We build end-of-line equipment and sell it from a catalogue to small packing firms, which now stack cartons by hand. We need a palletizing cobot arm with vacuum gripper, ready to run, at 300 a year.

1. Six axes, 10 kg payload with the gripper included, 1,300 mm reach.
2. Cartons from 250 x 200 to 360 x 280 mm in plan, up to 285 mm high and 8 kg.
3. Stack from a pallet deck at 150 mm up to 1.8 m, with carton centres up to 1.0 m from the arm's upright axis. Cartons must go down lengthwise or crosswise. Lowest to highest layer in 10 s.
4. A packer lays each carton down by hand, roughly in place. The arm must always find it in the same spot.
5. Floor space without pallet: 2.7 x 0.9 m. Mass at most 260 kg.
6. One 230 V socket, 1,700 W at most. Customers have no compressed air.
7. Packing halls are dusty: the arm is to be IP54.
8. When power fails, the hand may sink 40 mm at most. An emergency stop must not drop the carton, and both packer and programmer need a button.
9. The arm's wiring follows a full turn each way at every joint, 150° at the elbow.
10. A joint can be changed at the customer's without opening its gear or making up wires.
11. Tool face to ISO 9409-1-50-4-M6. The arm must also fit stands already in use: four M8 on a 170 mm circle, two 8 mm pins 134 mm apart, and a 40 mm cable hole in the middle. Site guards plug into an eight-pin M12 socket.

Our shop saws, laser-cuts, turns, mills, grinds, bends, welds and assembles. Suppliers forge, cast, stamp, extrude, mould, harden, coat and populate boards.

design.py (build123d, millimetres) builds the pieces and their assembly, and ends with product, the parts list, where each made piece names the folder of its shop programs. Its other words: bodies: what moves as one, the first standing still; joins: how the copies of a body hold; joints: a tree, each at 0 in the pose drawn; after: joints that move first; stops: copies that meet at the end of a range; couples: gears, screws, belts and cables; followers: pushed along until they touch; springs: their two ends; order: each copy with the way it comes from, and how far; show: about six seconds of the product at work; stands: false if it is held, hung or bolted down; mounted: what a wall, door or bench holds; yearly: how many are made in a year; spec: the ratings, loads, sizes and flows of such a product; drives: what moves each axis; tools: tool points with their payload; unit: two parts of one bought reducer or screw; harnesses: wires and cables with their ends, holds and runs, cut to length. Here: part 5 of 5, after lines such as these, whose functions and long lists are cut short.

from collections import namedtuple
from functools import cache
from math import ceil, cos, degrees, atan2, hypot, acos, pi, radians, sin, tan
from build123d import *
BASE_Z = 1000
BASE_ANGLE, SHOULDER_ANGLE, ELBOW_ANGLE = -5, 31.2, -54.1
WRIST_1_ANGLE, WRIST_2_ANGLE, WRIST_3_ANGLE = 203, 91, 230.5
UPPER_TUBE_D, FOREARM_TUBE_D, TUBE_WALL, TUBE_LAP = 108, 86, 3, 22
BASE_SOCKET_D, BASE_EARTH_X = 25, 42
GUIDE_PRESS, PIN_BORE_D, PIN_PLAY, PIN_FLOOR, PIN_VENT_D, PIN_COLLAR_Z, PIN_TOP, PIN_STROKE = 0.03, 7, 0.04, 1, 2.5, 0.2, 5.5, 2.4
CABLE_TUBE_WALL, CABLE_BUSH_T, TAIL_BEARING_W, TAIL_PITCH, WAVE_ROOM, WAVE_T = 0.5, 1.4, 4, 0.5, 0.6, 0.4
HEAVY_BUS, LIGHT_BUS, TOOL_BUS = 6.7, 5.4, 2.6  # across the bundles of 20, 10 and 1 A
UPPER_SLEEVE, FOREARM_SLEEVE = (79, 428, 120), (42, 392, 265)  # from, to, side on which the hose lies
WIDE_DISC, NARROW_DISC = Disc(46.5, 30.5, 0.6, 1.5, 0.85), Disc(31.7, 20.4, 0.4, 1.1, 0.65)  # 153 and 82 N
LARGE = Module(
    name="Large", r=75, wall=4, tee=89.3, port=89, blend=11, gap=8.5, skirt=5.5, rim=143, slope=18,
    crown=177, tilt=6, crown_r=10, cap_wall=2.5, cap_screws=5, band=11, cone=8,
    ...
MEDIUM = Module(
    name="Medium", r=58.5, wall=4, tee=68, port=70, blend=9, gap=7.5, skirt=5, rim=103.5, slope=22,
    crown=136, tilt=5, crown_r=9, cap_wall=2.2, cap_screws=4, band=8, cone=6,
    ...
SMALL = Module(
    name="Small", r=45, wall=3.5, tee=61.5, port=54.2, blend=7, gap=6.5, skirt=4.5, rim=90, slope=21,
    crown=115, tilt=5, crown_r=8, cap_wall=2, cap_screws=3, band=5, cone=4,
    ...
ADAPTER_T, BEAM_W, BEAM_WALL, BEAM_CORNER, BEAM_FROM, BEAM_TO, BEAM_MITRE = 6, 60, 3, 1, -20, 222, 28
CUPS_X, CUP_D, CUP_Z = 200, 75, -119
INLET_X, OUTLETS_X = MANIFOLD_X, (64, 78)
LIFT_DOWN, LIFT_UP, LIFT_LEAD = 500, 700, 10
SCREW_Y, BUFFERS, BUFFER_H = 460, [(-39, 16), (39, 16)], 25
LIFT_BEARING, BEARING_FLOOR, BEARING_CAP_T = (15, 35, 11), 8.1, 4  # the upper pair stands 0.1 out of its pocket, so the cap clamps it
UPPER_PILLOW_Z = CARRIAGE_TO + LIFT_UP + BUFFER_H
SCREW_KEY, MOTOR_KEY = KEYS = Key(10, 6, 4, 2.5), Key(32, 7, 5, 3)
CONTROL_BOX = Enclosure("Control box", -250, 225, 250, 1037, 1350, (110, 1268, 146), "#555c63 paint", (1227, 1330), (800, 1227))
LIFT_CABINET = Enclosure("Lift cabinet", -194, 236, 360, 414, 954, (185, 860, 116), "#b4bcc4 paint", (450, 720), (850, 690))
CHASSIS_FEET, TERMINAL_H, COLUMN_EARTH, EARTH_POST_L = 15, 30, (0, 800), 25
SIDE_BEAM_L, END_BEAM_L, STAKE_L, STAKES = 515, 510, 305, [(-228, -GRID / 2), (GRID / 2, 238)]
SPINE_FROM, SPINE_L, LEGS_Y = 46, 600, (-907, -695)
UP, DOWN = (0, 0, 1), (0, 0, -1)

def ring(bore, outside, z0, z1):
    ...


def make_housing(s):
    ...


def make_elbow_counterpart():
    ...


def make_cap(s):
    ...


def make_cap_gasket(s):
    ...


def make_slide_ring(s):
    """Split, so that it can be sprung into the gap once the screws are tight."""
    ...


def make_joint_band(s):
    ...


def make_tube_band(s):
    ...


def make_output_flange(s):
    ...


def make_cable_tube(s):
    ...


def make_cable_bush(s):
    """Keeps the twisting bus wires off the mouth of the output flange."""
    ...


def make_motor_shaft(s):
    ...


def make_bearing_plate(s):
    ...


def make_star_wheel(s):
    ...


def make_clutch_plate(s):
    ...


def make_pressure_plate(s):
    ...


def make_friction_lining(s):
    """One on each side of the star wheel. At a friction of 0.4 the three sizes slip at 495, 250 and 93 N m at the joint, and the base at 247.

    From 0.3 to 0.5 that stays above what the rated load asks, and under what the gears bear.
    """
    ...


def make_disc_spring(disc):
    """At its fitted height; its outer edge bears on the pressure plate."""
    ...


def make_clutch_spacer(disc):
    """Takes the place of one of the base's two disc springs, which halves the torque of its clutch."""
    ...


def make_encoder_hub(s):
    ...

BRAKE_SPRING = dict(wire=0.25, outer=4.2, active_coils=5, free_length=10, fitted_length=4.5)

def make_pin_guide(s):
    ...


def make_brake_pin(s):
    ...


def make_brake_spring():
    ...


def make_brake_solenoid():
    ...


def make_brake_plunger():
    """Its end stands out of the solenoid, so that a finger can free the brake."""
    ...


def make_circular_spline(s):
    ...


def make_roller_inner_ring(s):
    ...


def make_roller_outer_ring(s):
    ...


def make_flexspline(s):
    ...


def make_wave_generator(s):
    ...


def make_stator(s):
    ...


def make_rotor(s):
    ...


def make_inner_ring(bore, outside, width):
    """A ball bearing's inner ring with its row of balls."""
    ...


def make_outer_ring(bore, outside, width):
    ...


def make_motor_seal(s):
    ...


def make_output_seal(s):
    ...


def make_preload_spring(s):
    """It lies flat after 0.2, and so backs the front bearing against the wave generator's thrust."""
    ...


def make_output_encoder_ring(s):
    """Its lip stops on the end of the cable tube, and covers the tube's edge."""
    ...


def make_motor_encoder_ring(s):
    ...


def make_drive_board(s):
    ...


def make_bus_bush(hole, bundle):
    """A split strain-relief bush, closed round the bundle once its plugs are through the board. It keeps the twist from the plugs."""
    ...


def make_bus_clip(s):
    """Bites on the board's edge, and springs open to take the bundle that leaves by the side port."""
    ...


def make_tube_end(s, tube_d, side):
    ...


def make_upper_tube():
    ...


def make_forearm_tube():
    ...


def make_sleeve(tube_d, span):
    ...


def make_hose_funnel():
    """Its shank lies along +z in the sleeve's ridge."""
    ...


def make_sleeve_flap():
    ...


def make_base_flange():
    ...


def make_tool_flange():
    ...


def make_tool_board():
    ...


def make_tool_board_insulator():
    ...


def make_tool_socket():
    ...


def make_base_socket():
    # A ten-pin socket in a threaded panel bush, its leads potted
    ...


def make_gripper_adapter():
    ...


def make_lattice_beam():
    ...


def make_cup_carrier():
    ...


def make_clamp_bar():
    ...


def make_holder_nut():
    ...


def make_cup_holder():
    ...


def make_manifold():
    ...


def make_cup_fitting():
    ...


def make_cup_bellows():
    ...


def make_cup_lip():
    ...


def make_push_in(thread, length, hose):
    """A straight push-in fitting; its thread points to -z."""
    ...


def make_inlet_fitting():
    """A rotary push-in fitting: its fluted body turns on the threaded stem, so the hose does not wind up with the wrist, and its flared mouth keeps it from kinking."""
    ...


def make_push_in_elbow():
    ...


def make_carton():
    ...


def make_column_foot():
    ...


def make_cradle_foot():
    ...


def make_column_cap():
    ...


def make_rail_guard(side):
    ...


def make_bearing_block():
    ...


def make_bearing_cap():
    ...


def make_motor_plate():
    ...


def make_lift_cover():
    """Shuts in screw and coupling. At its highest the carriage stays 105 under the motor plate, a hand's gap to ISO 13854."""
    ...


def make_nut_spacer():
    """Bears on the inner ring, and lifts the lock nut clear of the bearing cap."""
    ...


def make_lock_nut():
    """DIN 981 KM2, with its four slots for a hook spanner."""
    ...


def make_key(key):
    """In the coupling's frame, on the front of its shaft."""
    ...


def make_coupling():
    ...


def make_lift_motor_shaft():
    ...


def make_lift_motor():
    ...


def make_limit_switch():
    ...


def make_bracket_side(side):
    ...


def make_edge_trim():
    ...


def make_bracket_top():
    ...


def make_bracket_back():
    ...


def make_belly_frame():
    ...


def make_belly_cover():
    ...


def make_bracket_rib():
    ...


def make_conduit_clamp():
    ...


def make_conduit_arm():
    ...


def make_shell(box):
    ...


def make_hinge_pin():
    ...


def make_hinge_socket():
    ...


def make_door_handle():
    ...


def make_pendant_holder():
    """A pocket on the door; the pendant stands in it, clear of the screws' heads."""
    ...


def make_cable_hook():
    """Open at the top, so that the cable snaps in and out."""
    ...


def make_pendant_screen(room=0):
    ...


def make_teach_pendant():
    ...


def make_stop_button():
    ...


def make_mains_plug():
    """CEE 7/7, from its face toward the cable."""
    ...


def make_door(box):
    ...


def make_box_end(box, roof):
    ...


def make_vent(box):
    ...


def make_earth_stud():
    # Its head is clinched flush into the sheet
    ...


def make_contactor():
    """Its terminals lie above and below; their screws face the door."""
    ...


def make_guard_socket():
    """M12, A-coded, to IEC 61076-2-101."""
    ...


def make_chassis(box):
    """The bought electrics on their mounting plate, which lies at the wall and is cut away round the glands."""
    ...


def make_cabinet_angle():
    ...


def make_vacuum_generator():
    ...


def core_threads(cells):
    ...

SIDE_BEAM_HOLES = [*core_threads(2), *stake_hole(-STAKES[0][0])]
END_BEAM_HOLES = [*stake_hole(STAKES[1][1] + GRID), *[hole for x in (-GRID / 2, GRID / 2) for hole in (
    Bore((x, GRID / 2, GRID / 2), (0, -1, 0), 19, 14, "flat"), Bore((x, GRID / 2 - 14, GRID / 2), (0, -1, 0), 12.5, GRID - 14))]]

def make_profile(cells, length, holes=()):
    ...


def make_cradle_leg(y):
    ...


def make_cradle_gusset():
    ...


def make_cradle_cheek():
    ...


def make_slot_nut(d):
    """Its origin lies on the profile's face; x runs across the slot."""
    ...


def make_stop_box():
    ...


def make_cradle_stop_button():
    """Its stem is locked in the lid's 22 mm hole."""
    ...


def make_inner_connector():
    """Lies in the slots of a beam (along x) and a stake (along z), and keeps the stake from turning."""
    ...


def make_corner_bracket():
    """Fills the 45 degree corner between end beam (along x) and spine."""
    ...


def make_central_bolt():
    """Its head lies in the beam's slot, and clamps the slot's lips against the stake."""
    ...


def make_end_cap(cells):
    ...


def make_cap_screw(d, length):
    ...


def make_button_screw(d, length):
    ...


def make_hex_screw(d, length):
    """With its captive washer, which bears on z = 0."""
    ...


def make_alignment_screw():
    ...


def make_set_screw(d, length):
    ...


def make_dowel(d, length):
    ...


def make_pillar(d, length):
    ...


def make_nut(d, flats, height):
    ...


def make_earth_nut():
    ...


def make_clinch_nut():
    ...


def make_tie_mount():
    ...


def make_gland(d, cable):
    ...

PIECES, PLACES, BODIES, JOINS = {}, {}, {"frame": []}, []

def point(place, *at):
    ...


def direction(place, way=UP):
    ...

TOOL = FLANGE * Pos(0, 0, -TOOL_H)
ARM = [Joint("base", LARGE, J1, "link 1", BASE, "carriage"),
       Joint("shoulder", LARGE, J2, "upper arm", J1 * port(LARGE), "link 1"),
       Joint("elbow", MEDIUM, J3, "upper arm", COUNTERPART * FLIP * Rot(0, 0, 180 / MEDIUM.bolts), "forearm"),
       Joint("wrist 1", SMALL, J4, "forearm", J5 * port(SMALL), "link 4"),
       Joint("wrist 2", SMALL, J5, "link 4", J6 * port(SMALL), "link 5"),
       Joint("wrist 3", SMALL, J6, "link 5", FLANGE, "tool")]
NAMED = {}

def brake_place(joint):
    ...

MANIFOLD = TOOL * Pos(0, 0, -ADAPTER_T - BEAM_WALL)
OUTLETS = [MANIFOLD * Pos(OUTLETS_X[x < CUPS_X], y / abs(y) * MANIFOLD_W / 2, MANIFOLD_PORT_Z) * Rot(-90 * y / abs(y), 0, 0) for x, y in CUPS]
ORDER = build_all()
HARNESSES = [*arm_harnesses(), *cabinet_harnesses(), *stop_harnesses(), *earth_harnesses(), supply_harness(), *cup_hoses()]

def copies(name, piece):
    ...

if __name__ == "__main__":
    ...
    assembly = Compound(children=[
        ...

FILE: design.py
        *copies("Cap screw M5x20", make_cap_screw(5, 20)),  # Cap screw M5x20
        *copies("Bearing block", make_bearing_block()),  # Bearing block
        *copies("Buffer", ring(0, 15.9, 0, BUFFER_H + 3)),  # Buffer
        *copies("Lift bearing inner ring", make_inner_ring(*LIFT_BEARING)),  # Lift bearing inner ring
        *copies("Lift bearing outer ring", make_outer_ring(*LIFT_BEARING)),  # Lift bearing outer ring
        *copies("Bearing cap", make_bearing_cap()),  # Bearing cap
        *copies("Cap screw M4x12", make_cap_screw(4, 12)),  # Cap screw M4x12
        *copies("Thrust bearing inner ring", make_inner_ring(*LIFT_BEARING)),  # Thrust bearing inner ring
        *copies("Thrust bearing outer ring", make_outer_ring(*LIFT_BEARING)),  # Thrust bearing outer ring
        *copies("Nut spacer", make_nut_spacer()),  # Nut spacer
        *copies("Lock nut", make_lock_nut()),  # Lock nut
        *copies("Key 4x4x14", make_key(SCREW_KEY)),  # Key 4x4x14
        *copies("Coupling", make_coupling()),  # Coupling
        *copies("Cap screw M4x40", make_cap_screw(4, 40)),  # Cap screw M4x40
        *copies("Cap screw M8x60", make_cap_screw(8, 60)),  # Cap screw M8x60
        *copies("Motor plate", make_motor_plate()),  # Motor plate
        *copies("Cap screw M8x70", make_cap_screw(8, 70)),  # Cap screw M8x70
        *copies("Lift motor", make_lift_motor()),  # Lift motor
        *copies("Lift motor shaft", make_lift_motor_shaft()),  # Lift motor shaft
        *copies("Key 5x5x14", make_key(MOTOR_KEY)),  # Key 5x5x14
        *copies("Set screw M4x6", make_set_screw(4, 6)),  # Set screw M4x6
        *copies("Cap screw M5x16", make_cap_screw(5, 16)),  # Cap screw M5x16
        *copies("Lift cover", make_lift_cover()),  # Lift cover
        *copies("Button screw M4x8", make_button_screw(4, 8)),  # Button screw M4x8
        *copies("Rail guard", make_rail_guard(1)),  # Rail guard
        *copies("Left rail guard", make_rail_guard(-1)),  # Left rail guard
        *copies("Button screw M5x12", make_button_screw(5, 12)),  # Button screw M5x12
        *copies("Limit switch", make_limit_switch()),  # Limit switch
        *copies("Column cap", make_column_cap()),  # Column cap
        *copies("Tie mount", make_tie_mount()),  # Tie mount
        *copies("Conduit arm", make_conduit_arm()),  # Conduit arm
        *copies("Button screw M6x12", make_button_screw(6, 12)),  # Button screw M6x12
        *copies("Conduit clamp", make_conduit_clamp()),  # Conduit clamp
        *copies("Cap screw M4x16", make_cap_screw(4, 16)),  # Cap screw M4x16
        *copies("Column foot", make_column_foot()),  # Column foot
        *copies("Cap screw M12x50", make_cap_screw(12, 50)),  # Cap screw M12x50
        *copies("Cradle side beam", make_profile(2, SIDE_BEAM_L, SIDE_BEAM_HOLES)),  # Cradle side beam
        *copies("Cradle end beam", make_profile(2, END_BEAM_L, END_BEAM_HOLES)),  # Cradle end beam
        *copies("Cap screw M12x60", make_cap_screw(12, 60)),  # Cap screw M12x60
        *copies("Slot nut", make_slot_nut(8)),  # Slot nut
        *copies("Cradle stake", make_profile(1, STAKE_L, core_threads(1))),  # Cradle stake
        *copies("Central bolt", make_central_bolt()),  # Central bolt
        *copies("Inner connector", make_inner_connector()),  # Inner connector
        *copies("Set screw M6x10", make_set_screw(6, 10)),  # Set screw M6x10
        *copies("End cap 45", make_end_cap(1)),  # End cap 45
        *copies("End cap 90", make_end_cap(2)),  # End cap 90
        *copies("Cradle gusset", make_cradle_gusset()),  # Cradle gusset
        *copies("Button screw M8x20", make_button_screw(8, 20)),  # Button screw M8x20
        *copies("Cradle spine", make_profile(2, SPINE_L)),  # Cradle spine
        *copies("Cradle cheek", make_cradle_cheek()),  # Cradle cheek
        *copies("Cradle front leg", make_cradle_leg(LEGS_Y[0])),  # Cradle front leg
        *copies("Cradle rear leg", make_cradle_leg(LEGS_Y[1])),  # Cradle rear leg
        *copies("Corner bracket", make_corner_bracket()),  # Corner bracket
        *copies("Button screw M8x16", make_button_screw(8, 16)),  # Button screw M8x16
        *copies("Slot nut M5", make_slot_nut(5)),  # Slot nut M5
        *copies("Stop box", make_stop_box()),  # Stop box
        *copies("Cradle stop button", make_cradle_stop_button()),  # Cradle stop button
        *copies("Cradle foot", make_cradle_foot()),  # Cradle foot
        *copies("Cap screw M12x40", make_cap_screw(12, 40)),  # Cap screw M12x40
        *copies("Cap screw M12x35", make_cap_screw(12, 35)),  # Cap screw M12x35
        *copies("Cap screw M12x30", make_cap_screw(12, 30)),  # Cap screw M12x30
        *copies("Cabinet angle", make_cabinet_angle()),  # Cabinet angle
        *copies("Lift cabinet shell", make_shell(LIFT_CABINET)),  # Lift cabinet shell
        *copies("Lift cabinet floor", make_box_end(LIFT_CABINET, roof=False)),  # Lift cabinet floor
        *copies("Lift cabinet roof", make_box_end(LIFT_CABINET, roof=True)),  # Lift cabinet roof
        *copies("Hinge pin", make_hinge_pin()),  # Hinge pin
        *copies("Clinch nut", make_clinch_nut()),  # Clinch nut
        *copies("Lift cabinet vent", make_vent(LIFT_CABINET)),  # Lift cabinet vent
        *copies("Earth stud", make_earth_stud()),  # Earth stud
        *copies("Earth nut", make_earth_nut()),  # Earth nut
        *copies("Gland M16x9", make_gland(16, 9)),  # Gland M16x9
        *copies("Gland nut", make_nut(16, 20, 5)),  # Gland nut
        *copies("Gland M16x6", make_gland(16, 6)),  # Gland M16x6
        *copies("Nut M6", make_nut(6, 10, 5.2)),  # Nut M6
        *copies("Earth post", make_pillar(5, EARTH_POST_L)),  # Earth post
        *copies("Button screw M5x8", make_button_screw(5, 8)),  # Button screw M5x8
        *copies("Control box shell", make_shell(CONTROL_BOX)),  # Control box shell
        *copies("Control box floor", make_box_end(CONTROL_BOX, roof=False)),  # Control box floor
        *copies("Control box roof", make_box_end(CONTROL_BOX, roof=True)),  # Control box roof
        *copies("Control box vent", make_vent(CONTROL_BOX)),  # Control box vent
        *copies("Gland M20x11", make_gland(20, 11)),  # Gland M20x11
        *copies("Gland nut M20", make_nut(20, 24, 5)),  # Gland nut M20
        *copies("Gland M16x8", make_gland(16, 8)),  # Gland M16x8
        *copies("Vacuum generator", make_vacuum_generator()),  # Vacuum generator
        *copies("Guard socket", make_guard_socket()),  # Guard socket
        *copies("Lift drive", make_chassis(LIFT_CABINET)),  # Lift drive
        *copies("Arm controller", make_chassis(CONTROL_BOX)),  # Arm controller
        *copies("Contactor", make_contactor()),  # Contactor
        *copies("Mains plug", make_mains_plug()),  # Mains plug
        *copies("Bracket top", make_bracket_top()),  # Bracket top
        *copies("Bracket rib", make_bracket_rib()),  # Bracket rib
        *copies("Bracket back", make_bracket_back()),  # Bracket back
        *copies("Bracket left side", make_bracket_side(-1)),  # Bracket left side
        *copies("Bracket right side", make_bracket_side(1)),  # Bracket right side
        *copies("Belly frame", make_belly_frame()),  # Belly frame
        *copies("Cap screw M8x25", make_cap_screw(8, 25)),  # Cap screw M8x25
        *copies("Edge trim", make_edge_trim()),  # Edge trim
        *copies("Base flange", make_base_flange()),  # Base flange
        *copies("Base socket", make_base_socket()),  # Base socket
        *copies("Socket nut", make_nut(BASE_SOCKET_D, 30, 5)),  # Socket nut
        *copies("Cap screw M8x20", make_cap_screw(8, 20)),  # Cap screw M8x20
        *copies("Large housing", make_housing(LARGE)),  # Large housing
        *copies("Large stator", make_stator(LARGE)),  # Large stator
        *copies("Large preload spring", make_preload_spring(LARGE)),  # Large preload spring
        *copies("Large motor shaft", make_motor_shaft(LARGE)),  # Large motor shaft
        *copies("Large rotor", make_rotor(LARGE)),  # Large rotor
        *copies("Large bearing inner ring", make_inner_ring(LARGE.shaft_d, LARGE.bearing_d, LARGE.bearing_w)),  # Large bearing inner ring
        *copies("Large bearing outer ring", make_outer_ring(LARGE.shaft_d, LARGE.bearing_d, LARGE.bearing_w)),  # Large bearing outer ring
        *copies("Large bearing plate", make_bearing_plate(LARGE)),  # Large bearing plate
        *copies("Large motor seal", make_motor_seal(LARGE)),  # Large motor seal
        *copies("Large flexspline", make_flexspline(LARGE)),  # Large flexspline
        *copies("Large roller outer ring", make_roller_outer_ring(LARGE)),  # Large roller outer ring
        *copies("Large roller inner ring", make_roller_inner_ring(LARGE)),  # Large roller inner ring
        *copies("Large circular spline", make_circular_spline(LARGE)),  # Large circular spline
        *copies("Large wave generator", make_wave_generator(LARGE)),  # Large wave generator
        *copies("Cap screw M5x40", make_cap_screw(5, 40)),  # Cap screw M5x40
        *copies("Large output flange", make_output_flange(LARGE)),  # Large output flange
        *copies("Large cable tube", make_cable_tube(LARGE)),  # Large cable tube
        *copies("Large cable bush", make_cable_bush(LARGE)),  # Large cable bush
        *copies("Large output seal", make_output_seal(LARGE)),  # Large output seal
        *copies("Long pin guide", make_pin_guide(LARGE)),  # Long pin guide
        *copies("Brake spring", make_brake_spring()),  # Brake spring
        *copies("Long brake pin", make_brake_pin(LARGE)),  # Long brake pin
        *copies("Large clutch plate", make_clutch_plate(LARGE)),  # Large clutch plate
        *copies("Friction lining 44", make_friction_lining(LARGE)),  # Friction lining 44
        *copies("Large encoder hub", make_encoder_hub(LARGE)),  # Large encoder hub
        *copies("Large tail bearing inner ring", make_inner_ring(LARGE.tube_d, LARGE.tail_bearing_d, TAIL_BEARING_W)),  # Large tail bearing inner ring
        *copies("Large tail bearing outer ring", make_outer_ring(LARGE.tube_d, LARGE.tail_bearing_d, TAIL_BEARING_W)),  # Large tail bearing outer ring
        *copies("Disc spring 46.5", make_disc_spring(WIDE_DISC)),  # Disc spring 46.5
        *copies("Clutch spacer", make_clutch_spacer(WIDE_DISC)),  # Clutch spacer
        *copies("Pressure plate 30", make_pressure_plate(LARGE)),  # Pressure plate 30
        *copies("Large star wheel", make_star_wheel(LARGE)),  # Large star wheel
        *copies("Large motor encoder ring", make_motor_encoder_ring(LARGE)),  # Large motor encoder ring
        *copies("Large output encoder ring", make_output_encoder_ring(LARGE)),  # Large output encoder ring
        *copies("Brake solenoid", make_brake_solenoid()),  # Brake solenoid
        *copies("Brake plunger", make_brake_plunger()),  # Brake plunger
        *copies("Cap screw M3x8", make_cap_screw(3, 8)),  # Cap screw M3x8
        *copies("Pillar M3x13", make_pillar(3, 13)),  # Pillar M3x13
        *copies("Large drive board", make_drive_board(LARGE)),  # Large drive board
        *copies("Button screw M3x6", make_button_screw(3, 6)),  # Button screw M3x6
        *copies("Large bus clip", make_bus_clip(LARGE)),  # Large bus clip
        *copies("Hex screw M6x16", make_hex_screw(6, 16)),  # Hex screw M6x16
        *copies("Alignment screw", make_alignment_screw()),  # Alignment screw
        *copies("Medium housing", make_housing(MEDIUM)),  # Medium housing
        *copies("Medium stator", make_stator(MEDIUM)),  # Medium stator
        *copies("Medium preload spring", make_preload_spring(MEDIUM)),  # Medium preload spring
        *copies("Medium motor shaft", make_motor_shaft(MEDIUM)),  # Medium motor shaft
        *copies("Medium rotor", make_rotor(MEDIUM)),  # Medium rotor
        *copies("Medium bearing inner ring", make_inner_ring(MEDIUM.shaft_d, MEDIUM.bearing_d, MEDIUM.bearing_w)),  # Medium bearing inner ring
        *copies("Medium bearing outer ring", make_outer_ring(MEDIUM.shaft_d, MEDIUM.bearing_d, MEDIUM.bearing_w)),  # Medium bearing outer ring
        *copies("Medium bearing plate", make_bearing_plate(MEDIUM)),  # Medium bearing plate
        *copies("Medium motor seal", make_motor_seal(MEDIUM)),  # Medium motor seal
        *copies("Medium flexspline", make_flexspline(MEDIUM)),  # Medium flexspline
        *copies("Medium roller outer ring", make_roller_outer_ring(MEDIUM)),  # Medium roller outer ring
        *copies("Medium roller inner ring", make_roller_inner_ring(MEDIUM)),  # Medium roller inner ring
        *copies("Medium circular spline", make_circular_spline(MEDIUM)),  # Medium circular spline
        *copies("Medium wave generator", make_wave_generator(MEDIUM)),  # Medium wave generator
        *copies("Cap screw M4x30", make_cap_screw(4, 30)),  # Cap screw M4x30
        *copies("Medium output flange", make_output_flange(MEDIUM)),  # Medium output flange
        *copies("Medium cable tube", make_cable_tube(MEDIUM)),  # Medium cable tube
        *copies("Medium cable bush", make_cable_bush(MEDIUM)),  # Medium cable bush
        *copies("Medium output seal", make_output_seal(MEDIUM)),  # Medium output seal
        *copies("Medium clutch plate", make_clutch_plate(MEDIUM)),  # Medium clutch plate
        *copies("Medium encoder hub", make_encoder_hub(MEDIUM)),  # Medium encoder hub
        *copies("Medium tail bearing inner ring", make_inner_ring(MEDIUM.tube_d, MEDIUM.tail_bearing_d, TAIL_BEARING_W)),  # Medium tail bearing inner ring
        *copies("Medium tail bearing outer ring", make_outer_ring(MEDIUM.tube_d, MEDIUM.tail_bearing_d, TAIL_BEARING_W)),  # Medium tail bearing outer ring
        *copies("Medium star wheel", make_star_wheel(MEDIUM)),  # Medium star wheel
        *copies("Medium motor encoder ring", make_motor_encoder_ring(MEDIUM)),  # Medium motor encoder ring
        *copies("Medium output encoder ring", make_output_encoder_ring(MEDIUM)),  # Medium output encoder ring
        *copies("Medium drive board", make_drive_board(MEDIUM)),  # Medium drive board
        *copies("Medium bus clip", make_bus_clip(MEDIUM)),  # Medium bus clip
        *copies("Upper tube inner end", make_tube_end(LARGE, UPPER_TUBE_D, 1)),  # Upper tube inner end
        *copies("Upper tube", make_upper_tube()),  # Upper tube
        *copies("Upper tube outer end", make_tube_end(MEDIUM, UPPER_TUBE_D, -1)),  # Upper tube outer end
        *copies("Dowel 4x8", make_dowel(4, 8)),  # Dowel 4x8
        *copies("Hex screw M4x12", make_hex_screw(4, 12)),  # Hex screw M4x12
        *copies("Elbow counterpart", make_elbow_counterpart()),  # Elbow counterpart
        *copies("Small housing", make_housing(SMALL)),  # Small housing
        *copies("Small stator", make_stator(SMALL)),  # Small stator
        *copies("Small preload spring", make_preload_spring(SMALL)),  # Small preload spring
        *copies("Small motor shaft", make_motor_shaft(SMALL)),  # Small motor shaft
        *copies("Small rotor", make_rotor(SMALL)),  # Small rotor
        *copies("Small bearing inner ring", make_inner_ring(SMALL.shaft_d, SMALL.bearing_d, SMALL.bearing_w)),  # Small bearing inner ring
        *copies("Small bearing outer ring", make_outer_ring(SMALL.shaft_d, SMALL.bearing_d, SMALL.bearing_w)),  # Small bearing outer ring
        *copies("Small bearing plate", make_bearing_plate(SMALL)),  # Small bearing plate
        *copies("Small motor seal", make_motor_seal(SMALL)),  # Small motor seal
        *copies("Small flexspline", make_flexspline(SMALL)),  # Small flexspline
        *copies("Small roller outer ring", make_roller_outer_ring(SMALL)),  # Small roller outer ring
        *copies("Small roller inner ring", make_roller_inner_ring(SMALL)),  # Small roller inner ring
        *copies("Small circular spline", make_circular_spline(SMALL)),  # Small circular spline
        *copies("Small wave generator", make_wave_generator(SMALL)),  # Small wave generator
        *copies("Cap screw M3x25", make_cap_screw(3, 25)),  # Cap screw M3x25
        *copies("Small output flange", make_output_flange(SMALL)),  # Small output flange
        *copies("Small cable tube", make_cable_tube(SMALL)),  # Small cable tube
        *copies("Small cable bush", make_cable_bush(SMALL)),  # Small cable bush
        *copies("Small output seal", make_output_seal(SMALL)),  # Small output seal
        *copies("Short pin guide", make_pin_guide(SMALL)),  # Short pin guide
        *copies("Short brake pin", make_brake_pin(SMALL)),  # Short brake pin
        *copies("Small clutch plate", make_clutch_plate(SMALL)),  # Small clutch plate
        *copies("Friction lining 32", make_friction_lining(SMALL)),  # Friction lining 32
        *copies("Small encoder hub", make_encoder_hub(SMALL)),  # Small encoder hub
        *copies("Small tail bearing inner ring", make_inner_ring(SMALL.tube_d, SMALL.tail_bearing_d, TAIL_BEARING_W)),  # Small tail bearing inner ring
        *copies("Small tail bearing outer ring", make_outer_ring(SMALL.tube_d, SMALL.tail_bearing_d, TAIL_BEARING_W)),  # Small tail bearing outer ring
        *copies("Disc spring 31.7", make_disc_spring(NARROW_DISC)),  # Disc spring 31.7
        *copies("Pressure plate 20", make_pressure_plate(SMALL)),  # Pressure plate 20
        *copies("Small star wheel", make_star_wheel(SMALL)),  # Small star wheel
        *copies("Small motor encoder ring", make_motor_encoder_ring(SMALL)),  # Small motor encoder ring
        *copies("Small output encoder ring", make_output_encoder_ring(SMALL)),  # Small output encoder ring
        *copies("Small drive board", make_drive_board(SMALL)),  # Small drive board
        *copies("Small bus clip", make_bus_clip(SMALL)),  # Small bus clip
        *copies("Forearm tube inner end", make_tube_end(MEDIUM, FOREARM_TUBE_D, 1)),  # Forearm tube inner end
        *copies("Forearm tube", make_forearm_tube()),  # Forearm tube
        *copies("Forearm tube outer end", make_tube_end(SMALL, FOREARM_TUBE_D, -1)),  # Forearm tube outer end
        *copies("Hex screw M3x10", make_hex_screw(3, 10)),  # Hex screw M3x10
        *copies("Tool flange", make_tool_flange()),  # Tool flange
        *copies("Tool board insulator", make_tool_board_insulator()),  # Tool board insulator
        *copies("Tool board", make_tool_board()),  # Tool board
        *copies("Tool socket", make_tool_socket()),  # Tool socket
        *copies("Large tube band", make_tube_band(LARGE)),  # Large tube band
        *copies("Medium tube band", make_tube_band(MEDIUM)),  # Medium tube band
        *copies("Small tube band", make_tube_band(SMALL)),  # Small tube band
        *copies("Bus bush 6.7", make_bus_bush(LARGE.bus_hole, HEAVY_BUS)),  # Bus bush 6.7
        *copies("Large slide ring", make_slide_ring(LARGE)),  # Large slide ring
        *copies("Large joint band", make_joint_band(LARGE)),  # Large joint band
        *copies("Pillar M3x20", make_pillar(3, 20)),  # Pillar M3x20
        *copies("Pillar M3x35", make_pillar(3, 35)),  # Pillar M3x35
        *copies("Pillar M3x45", make_pillar(3, 45)),  # Pillar M3x45
        *copies("Large cap gasket", make_cap_gasket(LARGE)),  # Large cap gasket
        *copies("Large cap", make_cap(LARGE)),  # Large cap
        *copies("Button screw M3x8", make_button_screw(3, 8)),  # Button screw M3x8
        *copies("Bus bush 5.4", make_bus_bush(SMALL.bus_hole, LIGHT_BUS)),  # Bus bush 5.4
        *copies("Medium slide ring", make_slide_ring(MEDIUM)),  # Medium slide ring
        *copies("Medium joint band", make_joint_band(MEDIUM)),  # Medium joint band
        *copies("Pillar M3x15", make_pillar(3, 15)),  # Pillar M3x15
        *copies("Pillar M3x40", make_pillar(3, 40)),  # Pillar M3x40
        *copies("Medium cap gasket", make_cap_gasket(MEDIUM)),  # Medium cap gasket
        *copies("Medium cap", make_cap(MEDIUM)),  # Medium cap
        *copies("Small slide ring", make_slide_ring(SMALL)),  # Small slide ring
        *copies("Small joint band", make_joint_band(SMALL)),  # Small joint band
        *copies("Pillar M3x30", make_pillar(3, 30)),  # Pillar M3x30
        *copies("Small cap gasket", make_cap_gasket(SMALL)),  # Small cap gasket
        *copies("Small cap", make_cap(SMALL)),  # Small cap
        *copies("Bus bush 2.6", make_bus_bush(SMALL.bus_hole, TOOL_BUS)),  # Bus bush 2.6
        *copies("Dowel 6x10", make_dowel(6, 10)),  # Dowel 6x10
        *copies("Gripper adapter", make_gripper_adapter()),  # Gripper adapter
        *copies("Lattice beam", make_lattice_beam()),  # Lattice beam
        *copies("Manifold", make_manifold()),  # Manifold
        *copies("Gallery plug", make_set_screw(8, 8)),  # Gallery plug
        *copies("Inlet fitting", make_inlet_fitting()),  # Inlet fitting
        *copies("Outlet fitting", make_push_in(8, 6, 6)),  # Outlet fitting
        *copies("Cap screw M6x16", make_cap_screw(6, 16)),  # Cap screw M6x16
        *copies("Cup carrier", make_cup_carrier()),  # Cup carrier
        *copies("Cup holder", make_cup_holder()),  # Cup holder
        *copies("Holder nut", make_holder_nut()),  # Holder nut
        *copies("Cup fitting", make_cup_fitting()),  # Cup fitting
        *copies("Cup bellows", make_cup_bellows()),  # Cup bellows
        *copies("Cup lip", make_cup_lip()),  # Cup lip
        *copies("Clamp bar", make_clamp_bar()),  # Clamp bar
        *copies("Elbow fitting", make_push_in_elbow()),  # Elbow fitting
        *copies("Upper sleeve", make_sleeve(UPPER_TUBE_D, UPPER_SLEEVE)),  # Upper sleeve
        *copies("Sleeve flap", make_sleeve_flap()),  # Sleeve flap

        *copies("Forearm sleeve", make_sleeve(FOREARM_TUBE_D, FOREARM_SLEEVE)),  # Forearm sleeve
        *copies("Hose funnel", make_hose_funnel()),  # Hose funnel
        *copies("Belly cover", make_belly_cover()),  # Belly cover
        *copies("Lift cabinet door", make_door(LIFT_CABINET)),  # Lift cabinet door
        *copies("Hinge socket", make_hinge_socket()),  # Hinge socket
        *copies("Door handle", make_door_handle()),  # Door handle
        *copies("Pendant holder", make_pendant_holder()),  # Pendant holder
        *copies("Cable hook", make_cable_hook()),  # Cable hook
        *copies("Control box door", make_door(CONTROL_BOX)),  # Control box door
        *copies("Teach pendant", make_teach_pendant()),  # Teach pendant
        *copies("Pendant screen", make_pendant_screen()),  # Pendant screen
        *copies("Stop button", make_stop_button()),  # Stop button
        *copies("Carton", make_carton()),  # Carton
    ])


def arm_joints():
    for joint in ARM:
        on, moves = (joint.output, joint.body) if joint.size is LARGE else (joint.body, joint.output)
        travel = ELBOW_TRAVEL if joint.size is MEDIUM else TRAVEL
        place = {"type": "hinge", "at": point(joint.frame, 0, 0, joint.size.spline_l + 8), "axis": direction(joint.frame)}
        yield {"name": joint.name, "on": on, "moves": moves, **place, "range": [round(v - ZEROS[joint.name], 1) for v in (-travel, travel)],
               **({"after": {"wrist 2": TOOL_OUTWARD}} if joint.name == "wrist 1" else {})}
        yield {"name": f"{joint.name} rotor", "on": joint.body, "moves": f"{joint.name} rotor", **place}
        yield {"name": f"{joint.name} clutch", "on": f"{joint.name} rotor", "moves": f"{joint.name} star wheel", **place,
               "at": point(joint.frame, 0, 0, joint.size.star_z), "holds_by": NAMED[joint.name]["clutch"]}
        stroke = {"type": "slide", "on": joint.body, "at": point(brake_place(joint), 0, 0, 0), "axis": direction(joint.frame), "range": [0, PIN_STROKE]}
        yield {"name": f"{joint.name} solenoid", "moves": f"{joint.name} plunger", **stroke}
        yield {"name": f"{joint.name} brake", "moves": f"{joint.name} brake pin", **stroke}


def drive_limits(joint):
    """The base is held to less than its module can do, to spare the screws of the lift's rails."""
    rated, peak, speed = (BASE_TORQUE, BASE_TORQUE, BASE_SPEED) if joint.name == "base" else (*joint.size.torque, joint.size.speed)
    return {"rated": rated, "peak": peak, "speed": speed}


BASE_TORQUE, BASE_SPEED = 180, 90  # set in the controller
RATIO, TRAVEL = 101, 360
ELBOW_TRAVEL = 167  # the elbow's module turns as far as the others, but past this the wrist meets the shoulder
TOOL_OUTWARD = 180 - WRIST_2_ANGLE  # enforced by the controller: wrist 2 turns the gripper away from the forearm, which it would strike, before wrist 1 goes all round
ZEROS = {"base": BASE_ANGLE, "shoulder": SHOULDER_ANGLE, "elbow": ELBOW_ANGLE, "wrist 1": WRIST_1_ANGLE - 270, "wrist 2": WRIST_2_ANGLE - 180, "wrist 3": WRIST_3_ANGLE - 180}

product = {
    "name": "Palletizing cobot on a lift column, with vacuum gripper",
    "yearly": 300,
    "pieces": PIECES,
    "bodies": BODIES,
    "joins": JOINS,
    "joints": [{"name": "lift", "type": "slide", "on": "frame", "moves": "carriage", "at": [0, SCREW_Y, BASE_Z], "axis": UP, "range": [-LIFT_DOWN, LIFT_UP],
                "after": {"base": 65}},  # enforced by the controller: the arm swings off the cradle before the lift comes down
               {"name": "lift screw", "type": "hinge", "on": "frame", "moves": "lift screw", "at": [0, SCREW_Y, UPPER_PILLOW_Z], "axis": UP},
               *arm_joints()],
    "stops": [{"joint": "lift", "at": -LIFT_DOWN, "between": ["Carriage-1", "Buffer-1"]}, {"joint": "lift", "at": LIFT_UP, "between": ["Carriage-1", "Buffer-3"]},
              *[{"joint": f"{j.name} brake", "at": at, "between": [NAMED[j.name]["pin"], NAMED[j.name][other]]} for j in ARM for at, other in ((0, "housing"), (PIN_STROKE, "solenoid"))]],
    "springs": [{"copy": NAMED[j.name]["spring"], "from": [j.body, point(brake_place(j), 0, 0, -j.size.guide_l)],
                 "to": [f"{j.name} brake pin", point(brake_place(j), 0, 0, BRAKE_SPRING["fitted_length"] - j.size.guide_l)]} for j in ARM],
    "followers": [{"joint": f"{j.name} brake", "between": [NAMED[j.name]["pin"], NAMED[j.name]["plunger"]], "toward": 1} for j in ARM],
    "couples": [{"follows": "lift screw", "drive": "lift", "ratio": -360 / LIFT_LEAD, "between": ["Ball screw-1", "Ball nut-1"], "unit": True},
                *[{"follows": f"{j.name} rotor", "drive": j.name, "ratio": -RATIO if j.size is LARGE else RATIO,
                   "between": [NAMED[j.name]["cam"], NAMED[j.name]["spline"]], "unit": True} for j in ARM]],
    "drives": [{"joint": "lift", "by": ["Lift motor-1", "Lift motor shaft-1"], "rated": 715, "peak": 2150, "speed": 140, "brake": True},
               *[{"joint": j.name, "by": [NAMED[j.name]["stator"], NAMED[j.name]["rotor"]], **drive_limits(j),
                  "brake": True} for j in ARM]],
    "tools": [{"on": "Tool flange-1", "at": point(TOOL, CUPS_X, 0, CUP_Z), "payload_kg": 10}],
    "harnesses": HARNESSES,
    "order": ORDER,
    "show": [{"move": {"lift": 210}, "seconds": 1.5},
             {"move": {"lift": 250, "shoulder": 15, "elbow": -15, "wrist 1": -46, "wrist 2": -12, "wrist 3": 20}, "seconds": 1.2},
             {"move": {"lift": 40, "base": 65, "elbow": -20, "wrist 1": -51, "wrist 2": -1, "wrist 3": -20.5}, "seconds": 1.5},
             {"move": {"lift": -379, "shoulder": 0, "elbow": -25, "wrist 1": -71, "wrist 3": 69.5}, "seconds": 3}],
    "stands": False,  # four floor anchors hold the sills
    "mounted": ["Sill-1", "Sill-2"],
    # The arm weighs 28.9 kg; lift, enclosures, floor frame, cradle and gripper are estimated at 176 kg.
    # IP54 is the arm's; the lift and the enclosures are not sealed
    "spec": {"grams": 205000, "volts": 230, "watts": 1700, "ip": 54, "mates": [["Base flange-1", "PCD 170"], ["Tool flange-1", "PCD 50"]],
             "flows": [{"of": "air", "bar": 0.8, "in": point(outlet, 0, 0, 10), "out": point(MANIFOLD, INLET_X, 0, BEAM_WALL + 2), "bore": 3} for outlet in OUTLETS[:2]]},
}
